**Product**
An open, hand-carried cassette for 25 six-inch wafers, each taped to a film frame.

**Who needs it and why**
Dicing and die-bonding lines move taped wafers between mounter, saw, washer and bonder. Operators need to carry a batch in one hand, stand it on a machine's elevator and let the gripper draw frames one at a time.

**Volume**
- 1,000 a year

**Must fit**
- Film frame 150: 228 mm outside diameter, 212 mm across flats, 194 mm bore, 1.2 mm thick
- Total side play of a frame: 1 to 2.5 mm; nothing may reach inside its bore while it slides
- Elevator: the cassette stands on its base, lowest frame seat 12.5 mm up, then one every 4.8 mm
- Every seat within 0.2 mm of its height from 15 to 40 °C
- All frames come to rest at one depth
- A place above the frames for an optional 2 mm cover sheet

**Size and mass**
- At rest, ready for the machine: 245 mm wide, 235 mm deep, 180 mm high at most
- Empty: 2.0 kg at most

**Carrying and storing**
- 25 loaded frames weigh up to 4 kg
- One-handed carrying, without the cassette rocking from side to side
- A 150 N upward pull leaves no permanent set
- Cassettes stack on each other and cannot slide apart

**Keeping the frames in**
- Carried level, no frame creeps forward more than 3 mm
- With the opening facing straight down, no frame falls out
- The operator secures and frees all frames at once with a gloved finger, pushing with 10 N at most
- No loose parts; nothing in the frames' path on the machine

**Surroundings**
- Clean-room air, drips of deionised water, wipes with isopropanol
- Can be rinsed and blown dry; no grease

**Design reasoning**

**What the brief asks of the structure**

Three load cases matter.
- Carrying: 1.75 kg empty plus 4 kg of frames is 56 N. The 150 N pull is 2.7 times that.
- Opening down: 4 kg, or 39 N, rests on whatever keeps the frames in.
- On the elevator: loads are tiny, but the top seat, 12.5 + 24 × 4.8 = 127.7 mm up, must stay within 0.2 mm.

**Main choices**

| Question | Option | Result at the brief's limits |
|---|---|---|
| Side walls | Acetal combs | 20 K moves the top seat 127.7 × 0.00011 × 20 = 0.28 mm: out |
| | Stainless plates | About 3.6 kg for the pair: out |
| | **Aluminium plates** | 0.06 mm from heat, about 1.2 kg for the pair |
| Carrying | Fixed arch | About 40 mm of finger room above a 158 mm body passes 180 mm: out |
| | One folding handle | One hinge line, so the rack rocks about it: out |
| | **Two folding handles** | Two hinge lines 40 mm apart, held together, form a triangle |
| Keeping frames in | Lift-out rod | A loose part: out |
| | Hinged door | Covers the whole front and needs room to swing the full width |
| | **Wire bail at one corner** | Blocks one round shoulder of every frame and parks outside |

**Twenty-five slots in two plates**

The plates stand 198 mm apart and have grooves 8 mm deep, so the roots are 214 mm apart and a frame has 2 mm of play. The rib tips stay outside the 194 mm bore even when a frame lies fully to one side.

Grooves 3.8 mm high leave 1.0 mm ribs. A rib carries half a frame, 0.8 N, so it can be thin, and the frame keeps 2.6 mm of height to enter. The tips narrow to a 0.3 mm land, and a 6 mm bevel leads frames in. A 4 mm wall behind the grooves makes the plates 12 mm thick and the body 222 mm wide.

A further groove at 143 to 146 mm takes the cover sheet.

**One depth for every frame**

Two upright bars, 10 × 6 mm, cross the grooves near the rear. The frames' round shoulders meet their R1 edges, which puts every centre 105.75 mm from the front. The rear flat then lies at 211.75 mm, inside the 212 mm plates. Each bar is 133 mm long and reaches the cover groove, so it stops the sheet too.

**A latch that a full load closes harder**

The bail turns on two pins in the right plate's nose. Parked, its upright lies in a channel in the outer face. Pushed down 1.8 mm, it leaves a 1.3 mm notch and swings 302 degrees round the front. A spring then lifts it into a second notch, against a lug.

Shut, it clears frames that are home by 0.7 mm. They can creep 1.1 mm if centred, and up to 2.3 mm if they lie to the left. The arms point 3 degrees past the frames' centre, so a sliding frame presses the bail onto its lug.

Facing down, the slanting contact raises 39 N to 39 / 0.64, about 60 N. Spread over the 116 mm of frames on a 141 mm upright, treated as hinged at both ends, this gives 30 × 70 − 30 × 29 = 1,230 N mm.

| Wire | Section modulus | Stress |
|---|---|---|
| 2.5 mm | 1.53 mm³ | 800 MPa |
| **3 mm** | 2.65 mm³ | 460 MPa |

Drawn 304 wire yields at 650 MPa or more, so 3 mm it is. Screw heads keep both eyes on their pins.

Opening down, the upper pin takes about 29 N at 6.5 mm above the nose, 190 N mm. On the 1.5 mm core of an M2 thread alone that would be about 570 MPa, and a pin that gives way drops up to 4 kg of frames. Both pins are therefore M3 with 4 mm shoulders, which brings it to about 140 MPa without counting on preload. The 4.2 mm eyes leave 0.8 mm of wall at each side. That is enough, as the load presses the arms onto the pins, but too thin to pierce cleanly, so the eyes are drilled.

The spring has 0.5 mm wire, 4.8 mm mean diameter and 3.5 coils, so about 1.47 N/mm. Compressed 2.6 mm at rest and 4.4 mm when pushed, it gives 3.8 and 6.5 N.

**Handles that disappear into the top**

The top plate is a tray, 198 × 108 × 11 mm, with a 3.5 mm floor, two rims and two islands. The handles fold into it, level with the plates' top edges. Raised, their grips lean inward and meet over the middle. A heel on each leg lands on the tray's floor after 107.5 degrees, so one handle alone cannot topple over.

At 150 N each handle bears 75 N. In the middle of an 88 mm grip, 8 mm deep and 7 mm wide, that gives 75 × 88 / 4 / 75 = 22 MPa. The tray's thinnest section, at the end pockets, sees 75 × 39 / 263 = 11 MPa. 6063-T6 yields at about 170 MPa.

The handles' middle lies about 12 mm ahead of the centre of mass, so the cassette tends to hang rear down and its frames settle towards the stops.

**Holding both sides level**

M4 screws in 4.5 mm holes could let the two plates sit 0.5 mm apart in height. Two 3 mm dowels in each end of the top plate, in 3.04 mm holes, remove nearly all of that. The top plate alone sets the span. The crossbar ties the plates at the bottom and has 1 mm of end play at each end.

**Pieces and processes at 1,000 a year**

| Piece | Material | Process | What it asks of the shape |
|---|---|---|---|
| Side plates | Aluminium 6063-T6 | Milled, anodised black | Straight grooves, open at both ends, one cutter pass each |
| Top plate | Aluminium 6063-T6 | Milled, anodised | 12 mm channels; both ends cut from one zero |
| Handles, 2 | Aluminium 6063-T6 | Profile milled, anodised | Inside radii of 3.5 mm or more; pivot holes in line |
| Crossbar; rear stops, 2 | Aluminium 6063-T6 | Sawn from flat bar, tapped, anodised | Constant section |
| Latch wire | Stainless 304, drawn | Bent, ends flattened and drilled | Inside bend radius 1.5 diameters |
| Latch spring | Stainless spring steel 301 | Coiled | Clear of solid when pushed |
| Film frame (the load) | Stainless 420 | Laser cut, hardened, polished | Flat sheet |

Extruding the grooves would save milling, but an extruded section this tall does not hold 0.2 mm from base to top seat.

**Bought parts**

- 4 coiled spring pins 3 × 24 for the handles
- 4 dowels 3 × 10 and 2 stacking pins 5 × 12
- 2 low head shoulder screws, M3
- 4 M4 and 6 M3 screws, set with thread lock

**Putting it together**

1. Press the stacking pin into the right plate. Hold the bail on the nose, fit the lower pin, slip in the spring and fit the upper pin.
2. Put the crossbar and one stop in place.
3. Press the dowels into the top plate, lay in the handles and drive their pivots.
4. Join the top plate to the right plate and screw on the top plate and stop.
5. Fit the left plate with its own pin and stop, and screw it on.
6. Tighten the top screws with the cassette on a surface plate, then screw the crossbar from below. Gauge every slot.

**Check against the brief**

| Target | Verdict |
|---|---|
| 245 × 235 × 180 mm | Met: 222 × 212 × 163 mm, stacking pins included; loaded frames stand 0.25 mm proud in front |
| 2.0 kg empty | Met: 1.75 kg |
| Side play 1 to 2.5 mm, bore clear | Met: 2 mm |
| Seats within 0.2 mm | To be tested: 0.05 mm cutting tolerance plus 0.06 mm from heat; the tolerance is set only for the lowest and top seats and must cover the 23 between |
| One depth | Met by the stops, for frames pushed home on both |
| Cover sheet | Met, but the sheet must end behind the latch, about 40 mm from the front at the right, and be 208 mm wide at most to slide in past it |
| One hand, no rocking | To be tested: steady with both grips held, but the 78 mm between the legs is snug for a large glove, so four gloved fingers must be tried in it; if they don't fit, the handles and the tray must be widened |
| 150 N without set | To be tested; stresses are low |
| Stacking | Met: 5 mm pins in a 5.5 mm hole and a 5.5 × 7 mm slot |
| Creep 3 mm, level | To be tested: 2.3 mm at nominal sizes, about 2.5 with play in the eyes; a wire arm bent 0.3 mm short adds another 0.5 and uses up the limit, so the arms need a closer tolerance |
| Opening down | To be tested: the wire stays below yield, but can bow about 3 mm and let the middle frames further forward |
| 10 N finger push | Met: 6.5 N from the spring, under 8 N with friction in the eyes |
| No loose parts, path clear | Met with the bail parked: its upright stands 108 mm from the middle, frames reach 107 mm |
| Rinse and blow dry | To be tested: grooves drain, but the tray holds water until tipped or blown out; if that fails, its floor needs drain holes |
| Clean-room air, water, isopropanol, no grease | To be tested: anodised aluminium and stainless steel resist both liquids, and nothing is greased; particles rubbed off ribs and latch are to be counted |

Weak spots, still open:
- The wire has a margin of 1.4 to yield; its bow adds a little load, still to be summed.
- The channel leaves only 1 mm of wall behind each groove, so its depth needs a closer tolerance than the general one.
- The stops bear on narrow rib tips, so their screws are held to 0.6 N m. Each still pulls about 1,000 N, and one 0.3 × 8 mm land yields at about 410 N: how the ribs share it must be worked out.
- The swinging bail needs about 18 mm beside the cassette, and no spring brings it back. Left between its notches it can block the frames: it needs a return spring, or a check before loading that the buyer has yet to agree to.

design.py (build123d, millimetres) builds the pieces and their assembly, and ends with product, the parts list, where each made piece names the folder of its shop programs. Its other words: bodies: what moves as one, the first standing still; joins: how the copies of a body hold; joints: a tree, each at 0 in the pose drawn; after: joints that move first; holds_by: the pair that keeps a setting, or hand, or load; stops: copies that meet at the end of a range; springs: their two ends; order: each copy with the way it comes from, and how far; show: about six seconds of the product at work; beside: lies by the product; carries: the load of its use; yearly: how many are made in a year; spec: the ratings, loads, sizes and flows of such a product; turn: leaves its place by turning; tolerances: datums, sizes and fits that matter, by piece.

FILE: design.py
"""Cassette for 25 six-inch wafer film frames. The loading opening is at y = 0."""
from collections import namedtuple
from math import asin, atan2, degrees, sqrt

from build123d import *


LEFT, RIGHT = -1, 1
SIDES = (LEFT, RIGHT)
ON_END = (Align.CENTER, Align.CENTER, Align.MIN)
HANGING = (Align.CENTER, Align.CENTER, Align.MAX)
SEAT = {3: 2.98, 5: 4.98}  # pin: the reamer for its press fit
RUN_OUT = 0.6  # seats are drilled this much deeper than drawn

# Cap screws, set with thread lock, and their holes
Screw = namedtuple("Screw", "d pitch head head_h socket clear bore")
M3, M4 = Screw(3, 0.5, 5.5, 3, 2.5, 3.4, 6), Screw(4, 0.7, 7, 4, 3, 4.5, 8)  # ISO 4762
M3_LOW = M3._replace(head_h=2, socket=2)  # DIN 7984
M3_SHOULDER = Screw(3, 0.5, 7, 1.5, 2, None, None)  # low head shoulder screw

WIDTH, DEPTH, HEIGHT, PLATE = 222, 212, 158, 12
SPAN = WIDTH - 2 * PLATE
ENTRY_BEVEL, FRONT_R = 6, 2
# Frame slots for film frame 150: roots 214 apart, the lowest frame lies at FIRST_SEAT
SLOTS, PITCH, FIRST_SEAT = 25, 4.8, 12.5
SLOT_W, SLOT_DEPTH = 3.8, 8
RIB_CHAMFER, RIB_ANGLE = 0.35, 30
POINT_L, POINT_ANGLE = 4, 45  # the ribs are pointed where a frame first meets the bevel
SLOT_Z = [FIRST_SEAT + SLOT_W / 2 + i * PITCH for i in range(SLOTS)]
COVER_W, COVER_R, COVER_Z = 3, 1, 144.5  # groove for an optional cover sheet
STACK_D, STACK_PROUD, STACK_Y = 5, 5, DEPTH / 2
STACK_L = 12
SOCKET_D, SOCKET_L, SOCKET_DEPTH = 5.5, 7, 6  # a hole and a slot take the pins of the cassette below

# Top plate; its rear pivot holes match the front ones
TOP_W, TOP_T, TOP_Y = 108, 11, 94
TOP_Z = HEIGHT - TOP_T
FLOOR, RIM = 3.5, 4
ISLAND_L, ISLAND_W, ISLAND_PITCH, BOSS_L = 120, 18, 58, 15
TOP_SCREW, TOP_SINK = M4, 4.5
TOP_SCREW_L, TOP_THREAD, TOP_CORE = 16, 10, 12
TOP_SCREWS = [(TOP_Y + s * ISLAND_PITCH / 2, TOP_Z + TOP_T / 2) for s in SIDES]
# Two dowels in each end set the side plates level with each other
DOWEL_D, DOWEL_L, DOWEL_SEAT, DOWEL_PITCH = 3, 10, 6, 69
DOWEL_HOLE, DOWEL_DEPTH = 3.04, 5
DOWELS = [(TOP_Y + s * DOWEL_PITCH / 2, TOP_Z + TOP_T / 2) for s in SIDES]

# Handles
HANDLE_W, HANDLE_REACH, HANDLE_T, LEG_W, GRIP_W = 98, 57, 7, 10, 8
GRIP_X = HANDLE_REACH - GRIP_W
HANDLE_R, HANDLE_INNER_R, HANDLE_END_R = 8, 3.5, 3
FINGER_PITCH, CREST_R, TROUGH_R, CREST_SLOPE = 20, 5, 6, 30
PIVOT_X, PIVOT_Z, PIVOT_D = 20, 154, 3
PIVOT_L, PIVOT_WALL, PIVOT_SINK, PIVOT_BORE = 24, 0.5, 1, 3.4  # coiled spring pins
PIVOT_HOLE_L = (TOP_W - ISLAND_PITCH + ISLAND_W) / 2  # through rim and island, so that a pin can be driven out
HANDLE_TOP, PIVOT_H = HANDLE_T - HANDLE_END_R, PIVOT_Z - TOP_Z - FLOOR
HANDLE_DROOP = degrees(asin((PIVOT_H - HANDLE_END_R) / HANDLE_REACH))
HEEL_ANGLE = 107  # raised so far, the heels of the legs stand on the tray's floor
HANDLE_CARRY, HANDLE_SWING = 106.5, HEEL_ANGLE + HANDLE_DROOP  # both grips in one hand; on the heels

# Crossbar, let into both side plates
BAR_W, BAR_T, BAR_Y, BAR_Z = 20, 4, 121, 7.5
MORTISE_W, MORTISE_T, MORTISE_DEPTH = 21, 4.2, 9
BAR_END_PLAY = 1  # the top plate alone sets the span
MORTISE_Z = BAR_Z + (MORTISE_T - BAR_T) / 2
BAR_L = SPAN + 2 * (MORTISE_DEPTH - BAR_END_PLAY)
BAR_SCREW, BAR_SCREW_L, BAR_SINK, BAR_SCREW_X = M3, 6, 3.2, 4.5  # from below

# Rear stops
STOP_W, STOP_T, STOP_R, STOP_Y, STOP_BOTTOM = 10, 6, 1, 176, 12
STOP_L = 133  # reaches into the cover groove
STOP_Z = STOP_BOTTOM + STOP_L / 2
STOP_SCREW, STOP_SCREW_L, STOP_SINK = M3_LOW, 16, 2  # tightened to 0.6 N m
STOP_SCREWS = [(STOP_Y, SLOT_Z[i]) for i in (4, -5)]
STOP_HOLES = [(z - STOP_Z, 0) for _, z in STOP_SCREWS]

# Film frame 150
FRAME_D, FRAME_FLATS, FRAME_BORE, FRAME_T = 228, 212, 194, 1.2
FRAME_NOTCHES = [((-60.4, -86), 210, 270), ((63.5, -88), 240, 360)]  # apex, directions of its flanks
FRAME_NOTCH_R = 1.6
FRAME_Y = -82
# Its centre when it is pushed home on the stops
FRAME_HOME = STOP_Y - STOP_W / 2 + STOP_R - sqrt((FRAME_D / 2 + STOP_R) ** 2 - (SPAN / 2 - STOP_T + STOP_R) ** 2)

# Latch: a bail of forming wire on two pivots in the nose of the right plate
NOSE_L, NOSE_BOTTOM, NOSE_TOP = 40, 4, 138
NOSE_R = 3  # inside corners of the steps
CHANNEL_Y, CHANNEL_R = 37.5, 3
LATCH_X, LATCH_Y = PLATE / 2, 16
LATCH_AXIS = (SPAN / 2 + LATCH_X, LATCH_Y)
WIRE_D, ARM_TOP = 3, 144.5  # the stock size that bears a full load
WIRE_BEND = 2 * WIRE_D  # the least for drawn stainless wire
FLAT_L, FLAT_T, FLAT_W, FLAT_BLEND = 14, 0.4 * WIRE_D, 1.96 * WIRE_D, 1.2 * WIRE_D
EYE_D, EYE_END = 4.2, 3
# The pivots are shoulder screws: their heads keep both eyes on, and the upper one stands above the arm
LATCH_SCREW, SHOULDER_D, UPPER_SHOULDER, LOWER_SHOULDER = M3_SHOULDER, 4, 8, 3
LATCH_SCREW_L, LATCH_THREAD, LATCH_CORE = 3.8, 4.4, 5.2
SPRING_D, SPRING_L = 5.3, ARM_TOP - FLAT_T / 2 - NOSE_TOP
SPRING_WIRE, SPRING_COILS, SPRING_FREE = 0.5, 3.5, 8.5
# The spring lifts the lower arm into a notch under the nose, parked or shut
NOTCH_L, NOTCH_W, NOTCH_DEPTH, NOTCH_BACK, NOTCH_R = 25, 6.4, 1.3, 4.5, 2
NOTCH_Z = NOSE_BOTTOM + NOTCH_DEPTH
LIP_END = 25  # the outer lip of the parked notch ends blunt at this y
LATCH_PUSH = LOWER_SHOULDER - FLAT_T  # a finger frees the bail by pushing it down onto the lower head
ARM_BOTTOM = NOTCH_Z - WIRE_D / 2
ARM = Vector(PLATE - WIRE_D / 2 - LATCH_X, CHANNEL_Y - LATCH_Y)
PARKED = degrees(atan2(ARM.Y, ARM.X))
# Shut, the arms point just past the frames' centre, and the lower one meets a lug under the nose
PAST_CENTRE, LUG_W, LUG_Y = 3, 3.5, 22
SHUT = degrees(atan2(FRAME_HOME - LATCH_Y, -LATCH_AXIS[0])) - PAST_CENTRE
LATCH_SWING = 360 + PARKED - SHUT
NOTCH_PLAY = degrees(atan2((NOTCH_W - FLAT_W) / 2, FLAT_L - EYE_END))
NOTCHES = (PARKED, SHUT + NOTCH_PLAY)
RELIEF_D, RELIEF_DEPTH, RELIEF_BACK = 6, 4.5, 2.5  # room for the lower bend, from the notch into the channel
RELIEF = Vector(LATCH_X, LATCH_Y, NOTCH_Z) + Vector(ARM.length - RELIEF_BACK, 0).rotate(Axis.Z, PARKED)


def slot_mouths(angle):
    """The chamfers of all slots, on a face at x = 0."""
    with BuildSketch() as mouths, Locations([(0, z) for z in SLOT_Z]):
        Trapezoid(SLOT_W + 2 * RIB_CHAMFER, SLOT_W / 2, 90 - angle, rotation=-90, align=(Align.CENTER, Align.MIN))
    return mouths.sketch


def side_plate():
    """What both plates share. Origin: front lower corner of the ribbed face; the outside is at +x."""
    with BuildPart() as plate:
        Box(PLATE, DEPTH, HEIGHT, align=Align.MIN)
        front = plate.edges().filter_by(Axis.Z).group_by(Axis.Y)[0].sort_by(Axis.X)
        chamfer(front[0], ENTRY_BEVEL)
        fillet(front[1], FRONT_R)
        with BuildSketch(Plane.XZ):
            with Locations([(0, z) for z in SLOT_Z]):
                Rectangle(2 * SLOT_DEPTH, SLOT_W)
            add(slot_mouths(RIB_ANGLE))
            with Locations((0, COVER_Z)):
                RectangleRounded(2 * SLOT_DEPTH, COVER_W, COVER_R)
        extrude(amount=-DEPTH, mode=Mode.SUBTRACT)
        with BuildSketch(Plane((0, ENTRY_BEVEL, 0), x_dir=(1, 1, 0), z_dir=(1, -1, 0))):
            add(slot_mouths(POINT_ANGLE))
        extrude(amount=POINT_L, both=True, mode=Mode.SUBTRACT)
        with BuildSketch(Plane.YZ), Locations((BAR_Y, MORTISE_Z)):
            SlotOverall(MORTISE_W, MORTISE_T)
        extrude(amount=MORTISE_DEPTH, mode=Mode.SUBTRACT)
        for screw, sink, places in (TOP_SCREW, TOP_SINK, TOP_SCREWS), (STOP_SCREW, STOP_SINK, STOP_SCREWS):
            with Locations(Plane.YZ.offset(PLATE)), Locations(places):
                CounterBoreHole(screw.clear / 2, screw.bore / 2, sink, PLATE)
        with Locations(Plane.YZ), Locations(DOWELS):
            Hole(DOWEL_HOLE / 2, DOWEL_DEPTH)
        with Locations((PLATE / 2, STACK_Y, HEIGHT)):
            Hole(SEAT[STACK_D] / 2, STACK_L - STACK_PROUD)
        with Locations(Location((BAR_SCREW_X, BAR_Y, 0), (180, 0, 0))):
            CounterBoreHole(BAR_SCREW.clear / 2, BAR_SCREW.bore / 2, BAR_SINK, BAR_Z)
    return plate.part


def make_left_plate():
    with BuildPart() as plate:
        mirror(side_plate(), Plane.YZ)  # its outer face and screws match the right one
        with Locations((-PLATE / 2, STACK_Y, 0)):
            Hole(SOCKET_D / 2, SOCKET_DEPTH)
    return plate.part


def latch_notch(angle):
    with BuildSketch() as notch:
        with Locations(Location((LATCH_X, LATCH_Y), angle)), Locations((-NOTCH_BACK, 0)):
            RectangleRounded(NOTCH_L, NOTCH_W, NOTCH_R, align=(Align.MIN, Align.CENTER))
    return notch.sketch


def right_outline():
    """The nose is lowered, where the latch's upper arm swings."""
    with BuildSketch() as outline:
        Rectangle(DEPTH, HEIGHT, align=Align.MIN)
        with Locations((0, NOSE_TOP)):
            Rectangle(NOSE_L, HEIGHT, align=Align.MIN, mode=Mode.SUBTRACT)
        fillet(outline.vertices().sort_by_distance((NOSE_L, NOSE_TOP))[0], NOSE_R)
    return outline.sketch


def make_right_plate():
    with BuildPart() as plate:
        add(side_plate())
        extrude(Plane.YZ * right_outline(), PLATE, mode=Mode.INTERSECT)
        with Locations((PLATE - WIRE_D + CHANNEL_R, CHANNEL_Y)):
            Cylinder(CHANNEL_R, HEIGHT, align=ON_END, mode=Mode.SUBTRACT)
        with BuildSketch() as step:
            Rectangle(PLATE, NOSE_L, align=Align.MIN)
            with Locations((0, LUG_Y)):
                Rectangle(LUG_W, NOSE_L, align=Align.MIN, mode=Mode.SUBTRACT)
            fillet(step.vertices().sort_by_distance((LUG_W, NOSE_L))[0], NOSE_R)
        extrude(amount=NOSE_BOTTOM, mode=Mode.SUBTRACT)
        with BuildSketch():
            add([latch_notch(angle) for angle in NOTCHES])
            with Locations((LATCH_X + NOTCH_W / 2, LIP_END)):
                Rectangle(PLATE, RELIEF.Y - LIP_END, align=Align.MIN)
        extrude(amount=NOTCH_Z, mode=Mode.SUBTRACT)
        with Locations(RELIEF):
            Hole(RELIEF_D / 2, RELIEF_DEPTH)
        with Locations([(LATCH_X, LATCH_Y, z) for z in (NOTCH_Z, NOSE_TOP)]):
            Hole(LATCH_SCREW.d / 2, LATCH_THREAD)
            Hole((LATCH_SCREW.d - LATCH_SCREW.pitch) / 2, LATCH_CORE)
        with BuildSketch(), Locations((PLATE / 2, STACK_Y)):
            SlotOverall(SOCKET_L, SOCKET_D)
        extrude(amount=SOCKET_DEPTH, mode=Mode.SUBTRACT)
    return plate.part


def make_top_plate():
    """Origin: middle of the underside."""
    with BuildPart() as plate:
        Box(SPAN, TOP_W, FLOOR, align=ON_END)
        with BuildSketch():
            with GridLocations(0, TOP_W - RIM, 1, 2):
                Rectangle(SPAN, RIM)
            with GridLocations(0, ISLAND_PITCH, 1, 2):
                Rectangle(ISLAND_L, ISLAND_W)
            with GridLocations(SPAN - BOSS_L, ISLAND_PITCH, 2, 2):
                Rectangle(BOSS_L, ISLAND_W)
        extrude(amount=TOP_T)
        for s in SIDES:
            end = Location((s * SPAN / 2, 0, TOP_T / 2), (0, 90, 0))
            with Locations(end), GridLocations(0, ISLAND_PITCH, 1, 2):
                Hole(TOP_SCREW.d / 2, TOP_THREAD)
                Hole((TOP_SCREW.d - TOP_SCREW.pitch) / 2, TOP_CORE)
            with Locations(end), GridLocations(0, DOWEL_PITCH, 1, 2):
                Hole(SEAT[DOWEL_D] / 2, DOWEL_SEAT)
            rim = Location((0, s * TOP_W / 2, PIVOT_Z - TOP_Z), (90, 0, 0))
            with Locations(rim), GridLocations(2 * PIVOT_X, 0, 2, 1):
                Hole(PIVOT_D / 2, PIVOT_HOLE_L)
    return plate.part


def handle_outline():
    with BuildSketch() as outline:
        with Locations((-HANDLE_END_R, 0)):
            Rectangle(HANDLE_REACH + HANDLE_END_R, HANDLE_W, align=(Align.MIN, Align.CENTER))
            Rectangle(GRIP_X + HANDLE_END_R, HANDLE_W - 2 * LEG_W, align=(Align.MIN, Align.CENTER), mode=Mode.SUBTRACT)
        fillet(outline.vertices().group_by(Axis.X)[1], HANDLE_INNER_R)
        fillet(outline.vertices().group_by(Axis.X)[-1], HANDLE_R)
        with Locations((GRIP_X, 0)), GridLocations(0, FINGER_PITCH, 1, 3):
            Circle(CREST_R)
        fillet([v for v in outline.vertices(Select.LAST) if round(v.X) == GRIP_X], TROUGH_R)
    return outline.sketch


def make_handle():
    """Origin: middle of the pivot axis; the grip lies toward +x."""
    with BuildPart() as handle:
        extrude(Plane.XY.offset(-HANDLE_END_R) * handle_outline(), HANDLE_T)
        fillet(handle.edges().filter_by(Axis.Y).group_by(Axis.X)[0].group_by(Axis.Z)[0], HANDLE_END_R)
        split(bisect_by=Plane.XY.rotated((0, HEEL_ANGLE, 0)).offset(-PIVOT_H))  # the heels
        with Locations(Location((GRIP_X, 0, HANDLE_TOP), (0, -CREST_SLOPE, 0))):
            Box(2 * CREST_R, 3 * FINGER_PITCH, HANDLE_T, align=(Align.MAX, Align.CENTER, Align.MIN), mode=Mode.SUBTRACT)
        with Locations(Plane.XZ):
            Hole(PIVOT_BORE / 2)
    return handle.part


def make_crossbar():
    with BuildPart() as bar:
        with BuildSketch(Plane.YZ):
            SlotOverall(BAR_W, BAR_T)
        extrude(amount=BAR_L / 2, both=True)
        with GridLocations(SPAN + 2 * BAR_SCREW_X, 0, 2, 1):
            Hole(BAR_SCREW.d / 2)
    return bar.part


def make_rear_stop():
    with BuildPart() as stop:
        Box(STOP_L, STOP_W, STOP_T)
        fillet(stop.edges().filter_by(Axis.X), STOP_R)
        with Locations(STOP_HOLES):
            Hole(STOP_SCREW.d / 2)
    return stop.part


def make_latch_wire():
    """Origin: on the pivot axis, at the cassette's base; the arms point to +x."""
    flat_end = FLAT_L - EYE_END
    round_from = flat_end + FLAT_BLEND
    with BuildPart() as wire:
        with BuildLine(Plane.XZ):
            FilletPolyline((round_from, ARM_BOTTOM), (ARM.length, ARM_BOTTOM), (ARM.length, ARM_TOP), (round_from, ARM_TOP), radius=WIRE_BEND)
        with BuildSketch(Plane.YZ.offset(round_from)), Locations((0, ARM_BOTTOM)):
            Circle(WIRE_D / 2)
        sweep()
        # The lower flat is flush with the top of its arm
        for z, rise in (ARM_BOTTOM, (WIRE_D - FLAT_T) / 2), (ARM_TOP, 0):
            with BuildSketch(Plane.YZ.offset(flat_end)) as flat, Locations((0, z + rise)):
                Rectangle(FLAT_W, FLAT_T)
            with BuildSketch(Plane.YZ.offset(round_from)), Locations((0, z)):
                Circle(WIRE_D / 2)
            loft()
            extrude(flat.sketch, -FLAT_L)
        Hole(EYE_D / 2, HEIGHT)
    return wire.part


def make_latch_spring():
    with BuildPart() as spring:
        Cylinder(SPRING_D / 2, SPRING_L, align=ON_END)
        Hole(SPRING_D / 2 - SPRING_WIRE)
    return spring.part


def make_film_frame():
    with BuildPart() as frame:
        with BuildSketch() as ring:
            Circle(FRAME_D / 2)
            Rectangle(FRAME_FLATS, FRAME_FLATS, mode=Mode.INTERSECT)
            for apex, *flanks in FRAME_NOTCHES:
                ends = [Vector(apex) + Vector(FRAME_D / 4, 0).rotate(Axis.Z, a) for a in flanks]
                Polygon(apex, *ends, align=None, mode=Mode.SUBTRACT)
                fillet(ring.vertices().sort_by_distance(apex)[0], FRAME_NOTCH_R)
            Circle(FRAME_BORE / 2, mode=Mode.SUBTRACT)
        extrude(amount=FRAME_T)
    return frame.part


def make_screw(size, length, shoulder=0):
    with BuildPart() as screw:
        Cylinder(size.head / 2, size.head_h, align=ON_END)
        Cylinder(size.d / 2, shoulder + length, align=HANGING)
        if shoulder:
            Cylinder(SHOULDER_D / 2, shoulder, align=HANGING)
        rims = screw.edges().filter_by(GeomType.CIRCLE).sort_by(Axis.Z)
        chamfer([rims[0], rims[-1]], size.d / 10)
        with BuildSketch(Plane.XY.offset(size.head_h)):
            RegularPolygon(size.socket / 2, 6, major_radius=False)
        extrude(amount=-0.55 * size.head_h, mode=Mode.SUBTRACT)
    return screw.part


def make_dowel(d, length):
    with BuildPart() as dowel:
        Cylinder(d / 2, length, align=ON_END)
        chamfer(dowel.edges().filter_by(GeomType.CIRCLE), d / 10)
    return dowel.part


def make_handle_pivot():
    with BuildPart() as pin:
        add(make_dowel(PIVOT_D, PIVOT_L))
        Hole(PIVOT_D / 2 - PIVOT_WALL)
    return pin.part


if __name__ == "__main__":
    handle, stop = make_handle(), make_rear_stop()
    pivot, dowel, stack_pin = make_handle_pivot(), make_dowel(DOWEL_D, DOWEL_L), make_dowel(STACK_D, STACK_L)
    top_screw = make_screw(TOP_SCREW, TOP_SCREW_L)
    stop_screw = make_screw(STOP_SCREW, STOP_SCREW_L)
    bar_screw = make_screw(BAR_SCREW, BAR_SCREW_L)
    upper_pin, lower_pin = [make_screw(LATCH_SCREW, LATCH_SCREW_L, shoulder) for shoulder in (UPPER_SHOULDER, LOWER_SHOULDER)]
    assembly = Compound(children=[
        Location((-SPAN / 2, 0, 0)) * make_left_plate(),  # Left plate-1
        Location((SPAN / 2, 0, 0)) * make_right_plate(),  # Right plate-1
        Location((0, TOP_Y, TOP_Z)) * make_top_plate(),  # Top plate-1
        Location((0, BAR_Y, BAR_Z)) * make_crossbar(),  # Crossbar-1
        *[Location((s * (SPAN - STOP_T) / 2, STOP_Y, STOP_Z), (0, -90, 0)) * stop for s in SIDES],  # Rear stop
        Location((-PIVOT_X, TOP_Y, PIVOT_Z), (0, -HANDLE_DROOP, 180)) * handle,  # Handle-1
        Location((PIVOT_X, TOP_Y, PIVOT_Z), (0, HANDLE_DROOP, 0)) * handle,  # Handle-2
        *[Location((s * PIVOT_X, TOP_Y + e * (TOP_W / 2 - PIVOT_SINK), PIVOT_Z), (e * 90, 0, 0)) * pivot
          for s in SIDES for e in SIDES],  # Handle pivot
        *[Location((s * (SPAN / 2 - DOWEL_SEAT), y, z), (0, s * 90, 0)) * dowel for s in SIDES for y, z in DOWELS],  # Top dowel
        *[Location((s * (SPAN + PLATE) / 2, STACK_Y, HEIGHT + STACK_PROUD - STACK_L)) * stack_pin
          for s in SIDES],  # Stacking pin
        *[Location((s * (WIDTH / 2 - TOP_SINK), y, z), (0, s * 90, 0)) * top_screw
          for s in SIDES for y, z in TOP_SCREWS],  # Top screw
        *[Location((s * (WIDTH / 2 - STOP_SINK), y, z), (0, s * 90, 0)) * stop_screw
          for s in SIDES for y, z in STOP_SCREWS],  # Stop screw
        *[Location((s * (SPAN / 2 + BAR_SCREW_X), BAR_Y, BAR_SINK), (180, 0, 0)) * bar_screw
          for s in SIDES],  # Crossbar screw
        Location(LATCH_AXIS, PARKED) * make_latch_wire(),  # Latch wire-1
        Location((*LATCH_AXIS, NOSE_TOP)) * make_latch_spring(),  # Latch spring-1
        Location((*LATCH_AXIS, NOSE_TOP + UPPER_SHOULDER)) * upper_pin,  # Upper latch pin-1
        Location((*LATCH_AXIS, NOTCH_Z - LOWER_SHOULDER), (180, 0, 0)) * lower_pin,  # Lower latch pin-1
        Location((0, FRAME_Y, 0)) * make_film_frame(),  # Film frame-1
    ])

ANODISED = {"material": "aluminium 6063-T6", "finish": "black anodised aluminium"}
STAINLESS = {"material": "stainless steel 304", "finish": "stainless steel"}
SPRING_HARD = {"material": "stainless spring steel 301", "finish": "stainless steel"}  # wire to EN 10270-3
FORMING_WIRE = {**STAINLESS, "temper": "drawn, tensile 900 to 1000 MPa, yield 650 MPa at least"}  # its ends are flattened cold

product = {
    "name": "Wafer frame cassette, 6 inch, 25 slots",
    "yearly": 1000,
    "pieces": {
        "Left plate": {"folder": "left_plate", **ANODISED},
        "Right plate": {"folder": "right_plate", **ANODISED},
        "Top plate": {"folder": "top_plate", **ANODISED},
        "Crossbar": {"folder": "crossbar", **ANODISED},
        "Rear stop": {"folder": "rear_stop", **ANODISED},
        "Handle": {"folder": "handle", **ANODISED},
        "Latch wire": {"folder": "latch_wire", **FORMING_WIRE},
        "Latch spring": {"folder": "latch_spring", **SPRING_HARD},
        "Film frame": {"folder": "film_frame", "material": "stainless steel 420", "finish": "stainless steel"},
        "Handle pivot": {"bought": f"coiled spring pin ISO 8750 {PIVOT_D}x{PIVOT_L}", **SPRING_HARD},
        "Top dowel": {"bought": f"ISO2338 {DOWEL_D}x{DOWEL_L}", **STAINLESS},
        "Stacking pin": {"bought": f"ISO2338 {STACK_D}x{STACK_L}", **STAINLESS},
        **{name: {"bought": f"low head shoulder screw {SHOULDER_D}x{shoulder} M{LATCH_SCREW.d}, thread lock", **STAINLESS,
                  "threads": [{"male": True, "d": LATCH_SCREW.d, "pitch": LATCH_SCREW.pitch,
                               "from": [0, 0, -shoulder], "to": [0, 0, -shoulder - LATCH_SCREW_L]}]}
           for name, shoulder in (("Upper latch pin", UPPER_SHOULDER), ("Lower latch pin", LOWER_SHOULDER))},
        "Top screw": {"bought": f"ISO4762 M{TOP_SCREW.d}x{TOP_SCREW_L}", **STAINLESS},
        "Stop screw": {"bought": f"low head cap screw DIN 7984 M{STOP_SCREW.d}x{STOP_SCREW_L}", **STAINLESS,
                       "threads": [{"male": True, "d": STOP_SCREW.d, "pitch": STOP_SCREW.pitch, "from": [0, 0, 0], "to": [0, 0, -STOP_SCREW_L]}]},
        "Crossbar screw": {"bought": f"ISO4762 M{BAR_SCREW.d}x{BAR_SCREW_L}", **STAINLESS},
    },
    "bodies": {"rack": ["Left plate-1"], "left handle": ["Handle-1"], "right handle": ["Handle-2"], "latch": ["Latch wire-1"]},
    "joins": [
        *[[f"{pin}-{n}", "Top plate-1", "press"] for pin in ("Handle pivot", "Top dowel") for n in (1, 2, 3, 4)],
        ["Stacking pin-1", "Left plate-1", "press"],
        ["Stacking pin-2", "Right plate-1", "press"],
    ],
    "joints": [
        {"name": "left handle", "type": "hinge", "on": "rack", "moves": "left handle", "at": [-PIVOT_X, TOP_Y, PIVOT_Z], "axis": [0, 1, 0],
         "range": [0, HANDLE_SWING], "holds_by": "hand"},
        {"name": "right handle", "type": "hinge", "on": "rack", "moves": "right handle", "at": [PIVOT_X, TOP_Y, PIVOT_Z], "axis": [0, -1, 0],
         "range": [0, HANDLE_SWING], "holds_by": "hand"},
        {"name": "latch", "type": "turn-slide", "on": "rack", "moves": "latch", "at": [*LATCH_AXIS, NOSE_TOP], "axis": [0, 0, -1],
         "range": {"slide": [0, LATCH_PUSH], "turn": [0, LATCH_SWING]}, "after": {"latch.slide": LATCH_PUSH},
         "holds_by": ["Latch wire-1", "Right plate-1"]},  # a notch at each end of the turn, only friction between them
    ],
    "stops": [
        *[{"joint": joint, "at": a, "between": [handle, "Top plate-1"]}
          for joint, handle in (("left handle", "Handle-1"), ("right handle", "Handle-2")) for a in (0, HANDLE_SWING)],
        {"joint": "latch.slide", "at": 0, "between": ["Latch wire-1", "Right plate-1"]},
        {"joint": "latch.slide", "at": LATCH_PUSH, "between": ["Latch wire-1", "Lower latch pin-1"]},
        *[{"joint": "latch.turn", "at": a, "between": ["Latch wire-1", "Right plate-1"]} for a in (0, LATCH_SWING)],
    ],
    "springs": [{"copy": "Latch spring-1", "from": ["rack", [*LATCH_AXIS, NOSE_TOP]], "to": ["latch", [*LATCH_AXIS, NOSE_TOP + SPRING_L]]}],
    "beside": ["Film frame-1"],  # the load: in use it slides into a slot up to the rear stops
    "order": [
        {"put": ["Right plate-1"]},
        {"put": ["Stacking pin-2"], "from": [0, 0, 1], "travel": 15},
        {"put": ["Latch wire-1"], "path": [[0, 0, -LATCH_PUSH], [20, 0, 0]]},
        {"put": ["Lower latch pin-1"], "from": [0, 0, -1], "travel": 15},
        {"put": ["Latch spring-1"], "from": [0, -1, 0], "travel": 20},
        {"put": ["Upper latch pin-1"], "from": [0, 0, 1], "travel": 30},
        {"put": ["Crossbar-1", "Rear stop-2"], "from": [-1, 0, 0], "travel": 20},
        {"group": "top", "steps": [
            {"put": ["Top plate-1"]},
            {"put": ["Top dowel-1", "Top dowel-2"], "from": [-1, 0, 0], "travel": 15},
            {"put": ["Top dowel-3", "Top dowel-4"], "from": [1, 0, 0], "travel": 15},
            {"put": ["Handle-1", "Handle-2"], "from": [0, 0, 1], "travel": 20},
            {"put": ["Handle pivot-1", "Handle pivot-3"], "from": [0, -1, 0], "travel": 30},  # a stepped punch stops on the rim
            {"put": ["Handle pivot-2", "Handle pivot-4"], "from": [0, 1, 0], "travel": 30}]},
        {"put": ["@top"], "from": [-1, 0, 0], "travel": 20},
        {"put": ["Top screw-3", "Top screw-4", "Stop screw-3", "Stop screw-4"], "from": [1, 0, 0], "travel": 30},
        {"group": "left side", "steps": [
            {"put": ["Left plate-1"]},
            {"put": ["Stacking pin-1"], "from": [0, 0, 1], "travel": 15},
            {"put": ["Rear stop-1"], "from": [1, 0, 0], "travel": 20},
            {"put": ["Stop screw-1", "Stop screw-2"], "from": [-1, 0, 0], "travel": 30}]},
        {"put": ["@left side"], "from": [-1, 0, 0], "travel": 30},
        {"put": ["Top screw-1", "Top screw-2"], "from": [-1, 0, 0], "travel": 30},
        {"put": ["Crossbar screw-1", "Crossbar screw-2"], "from": [0, 0, -1], "travel": 15},
        {"put": ["Film frame-1"], "from": [0, -1, 0], "travel": 40},
    ],
    "show": [
        {"move": {"latch.slide": LATCH_PUSH}, "seconds": 0.5},
        {"move": {"latch.turn": LATCH_SWING}, "seconds": 2.5},
        {"move": {"latch.slide": 0}, "seconds": 0.5},
        {"move": {"left handle": HANDLE_CARRY, "right handle": HANDLE_CARRY}, "seconds": 2.5},
    ],
    "carries": [{"on": ["Left plate-1", "Right plate-1"], "newtons": 40}],  # 25 frames with wafers, which bear on the ribs
    "tolerances": {  # height and span of the slots, the holes that join the plates, and the press fits
        **{name: {"general": "ISO 2768-mK",
                  "datums": [[s * PLATE / 2, STOP_Y, 0], [0, TOP_Y, TOP_Z + TOP_T / 2]],
                  "features": [*[{"at": [s * SLOT_DEPTH / 2, STACK_Y, z - SLOT_W / 2], "place": 0.05} for z in (SLOT_Z[0], SLOT_Z[-1])],
                               *[{"at": [s * SLOT_DEPTH, STACK_Y, z], "place": 0.1} for z in (SLOT_Z[0], SLOT_Z[-1])],
                               *[{"at": [s * DOWEL_DEPTH / 2, y, z], "size": "H7", "position": 0.03} for y, z in DOWELS],
                               {"at": [s * BAR_SCREW_X, BAR_Y, BAR_SINK + 1], "position": 0.1},
                               {"at": [s * PLATE / 2, STACK_Y, HEIGHT - 2], "size": "H6", "position": 0.2}]}
           for name, s in (("Left plate", LEFT), ("Right plate", RIGHT))},
        "Top plate": {"datums": [[-SPAN / 2, 0, FLOOR / 2], [0, ISLAND_PITCH / 2, TOP_T], [0, -TOP_W / 2, FLOOR]],
                      "features": [*[{"at": [s * SPAN / 2, 0, FLOOR / 2], "place": 0.05} for s in SIDES],
                                   *[{"at": [s * (SPAN - DOWEL_SEAT) / 2, e * DOWEL_PITCH / 2, TOP_T / 2], "size": "H6", "position": 0.03}
                                     for s in SIDES for e in SIDES],
                                   *[{"at": [s * PIVOT_X, e * y / 2, PIVOT_Z - TOP_Z], "size": "H12"}
                                     for s in SIDES for e in SIDES for y in (TOP_W - RIM, ISLAND_PITCH)]]},
        "Crossbar": {"features": [{"at": [s * (SPAN / 2 + BAR_SCREW_X), 0, 0], "position": 0.1} for s in SIDES]},
    },
    "spec": {
        "mates": [*[[plate, "frame slots 150", [0, DEPTH / 2, FIRST_SEAT + PITCH], [0, 0, 1]] for plate in ("Left plate-1", "Right plate-1")],
                  ["Film frame-1", "film frame 150"]],
        "wafer": 150, "range_c": [15, 40], "grams": 1750,  # without the frame
        "work": [{"drive": "latch.slide", "by": "finger", "out": "latch.slide", "travel": LATCH_PUSH}],
        "loads": [*[{"on": f"Handle-{n}", "newtons": 75, "way": [0, 0, 1]} for n in (1, 2)],  # 150 N proof load, borne with the handles raised
                  {"on": "Latch wire-1", "newtons": 60, "way": list(-ARM.normalized())}],  # a full load wedged on the shut bail, along its arms
    },
}
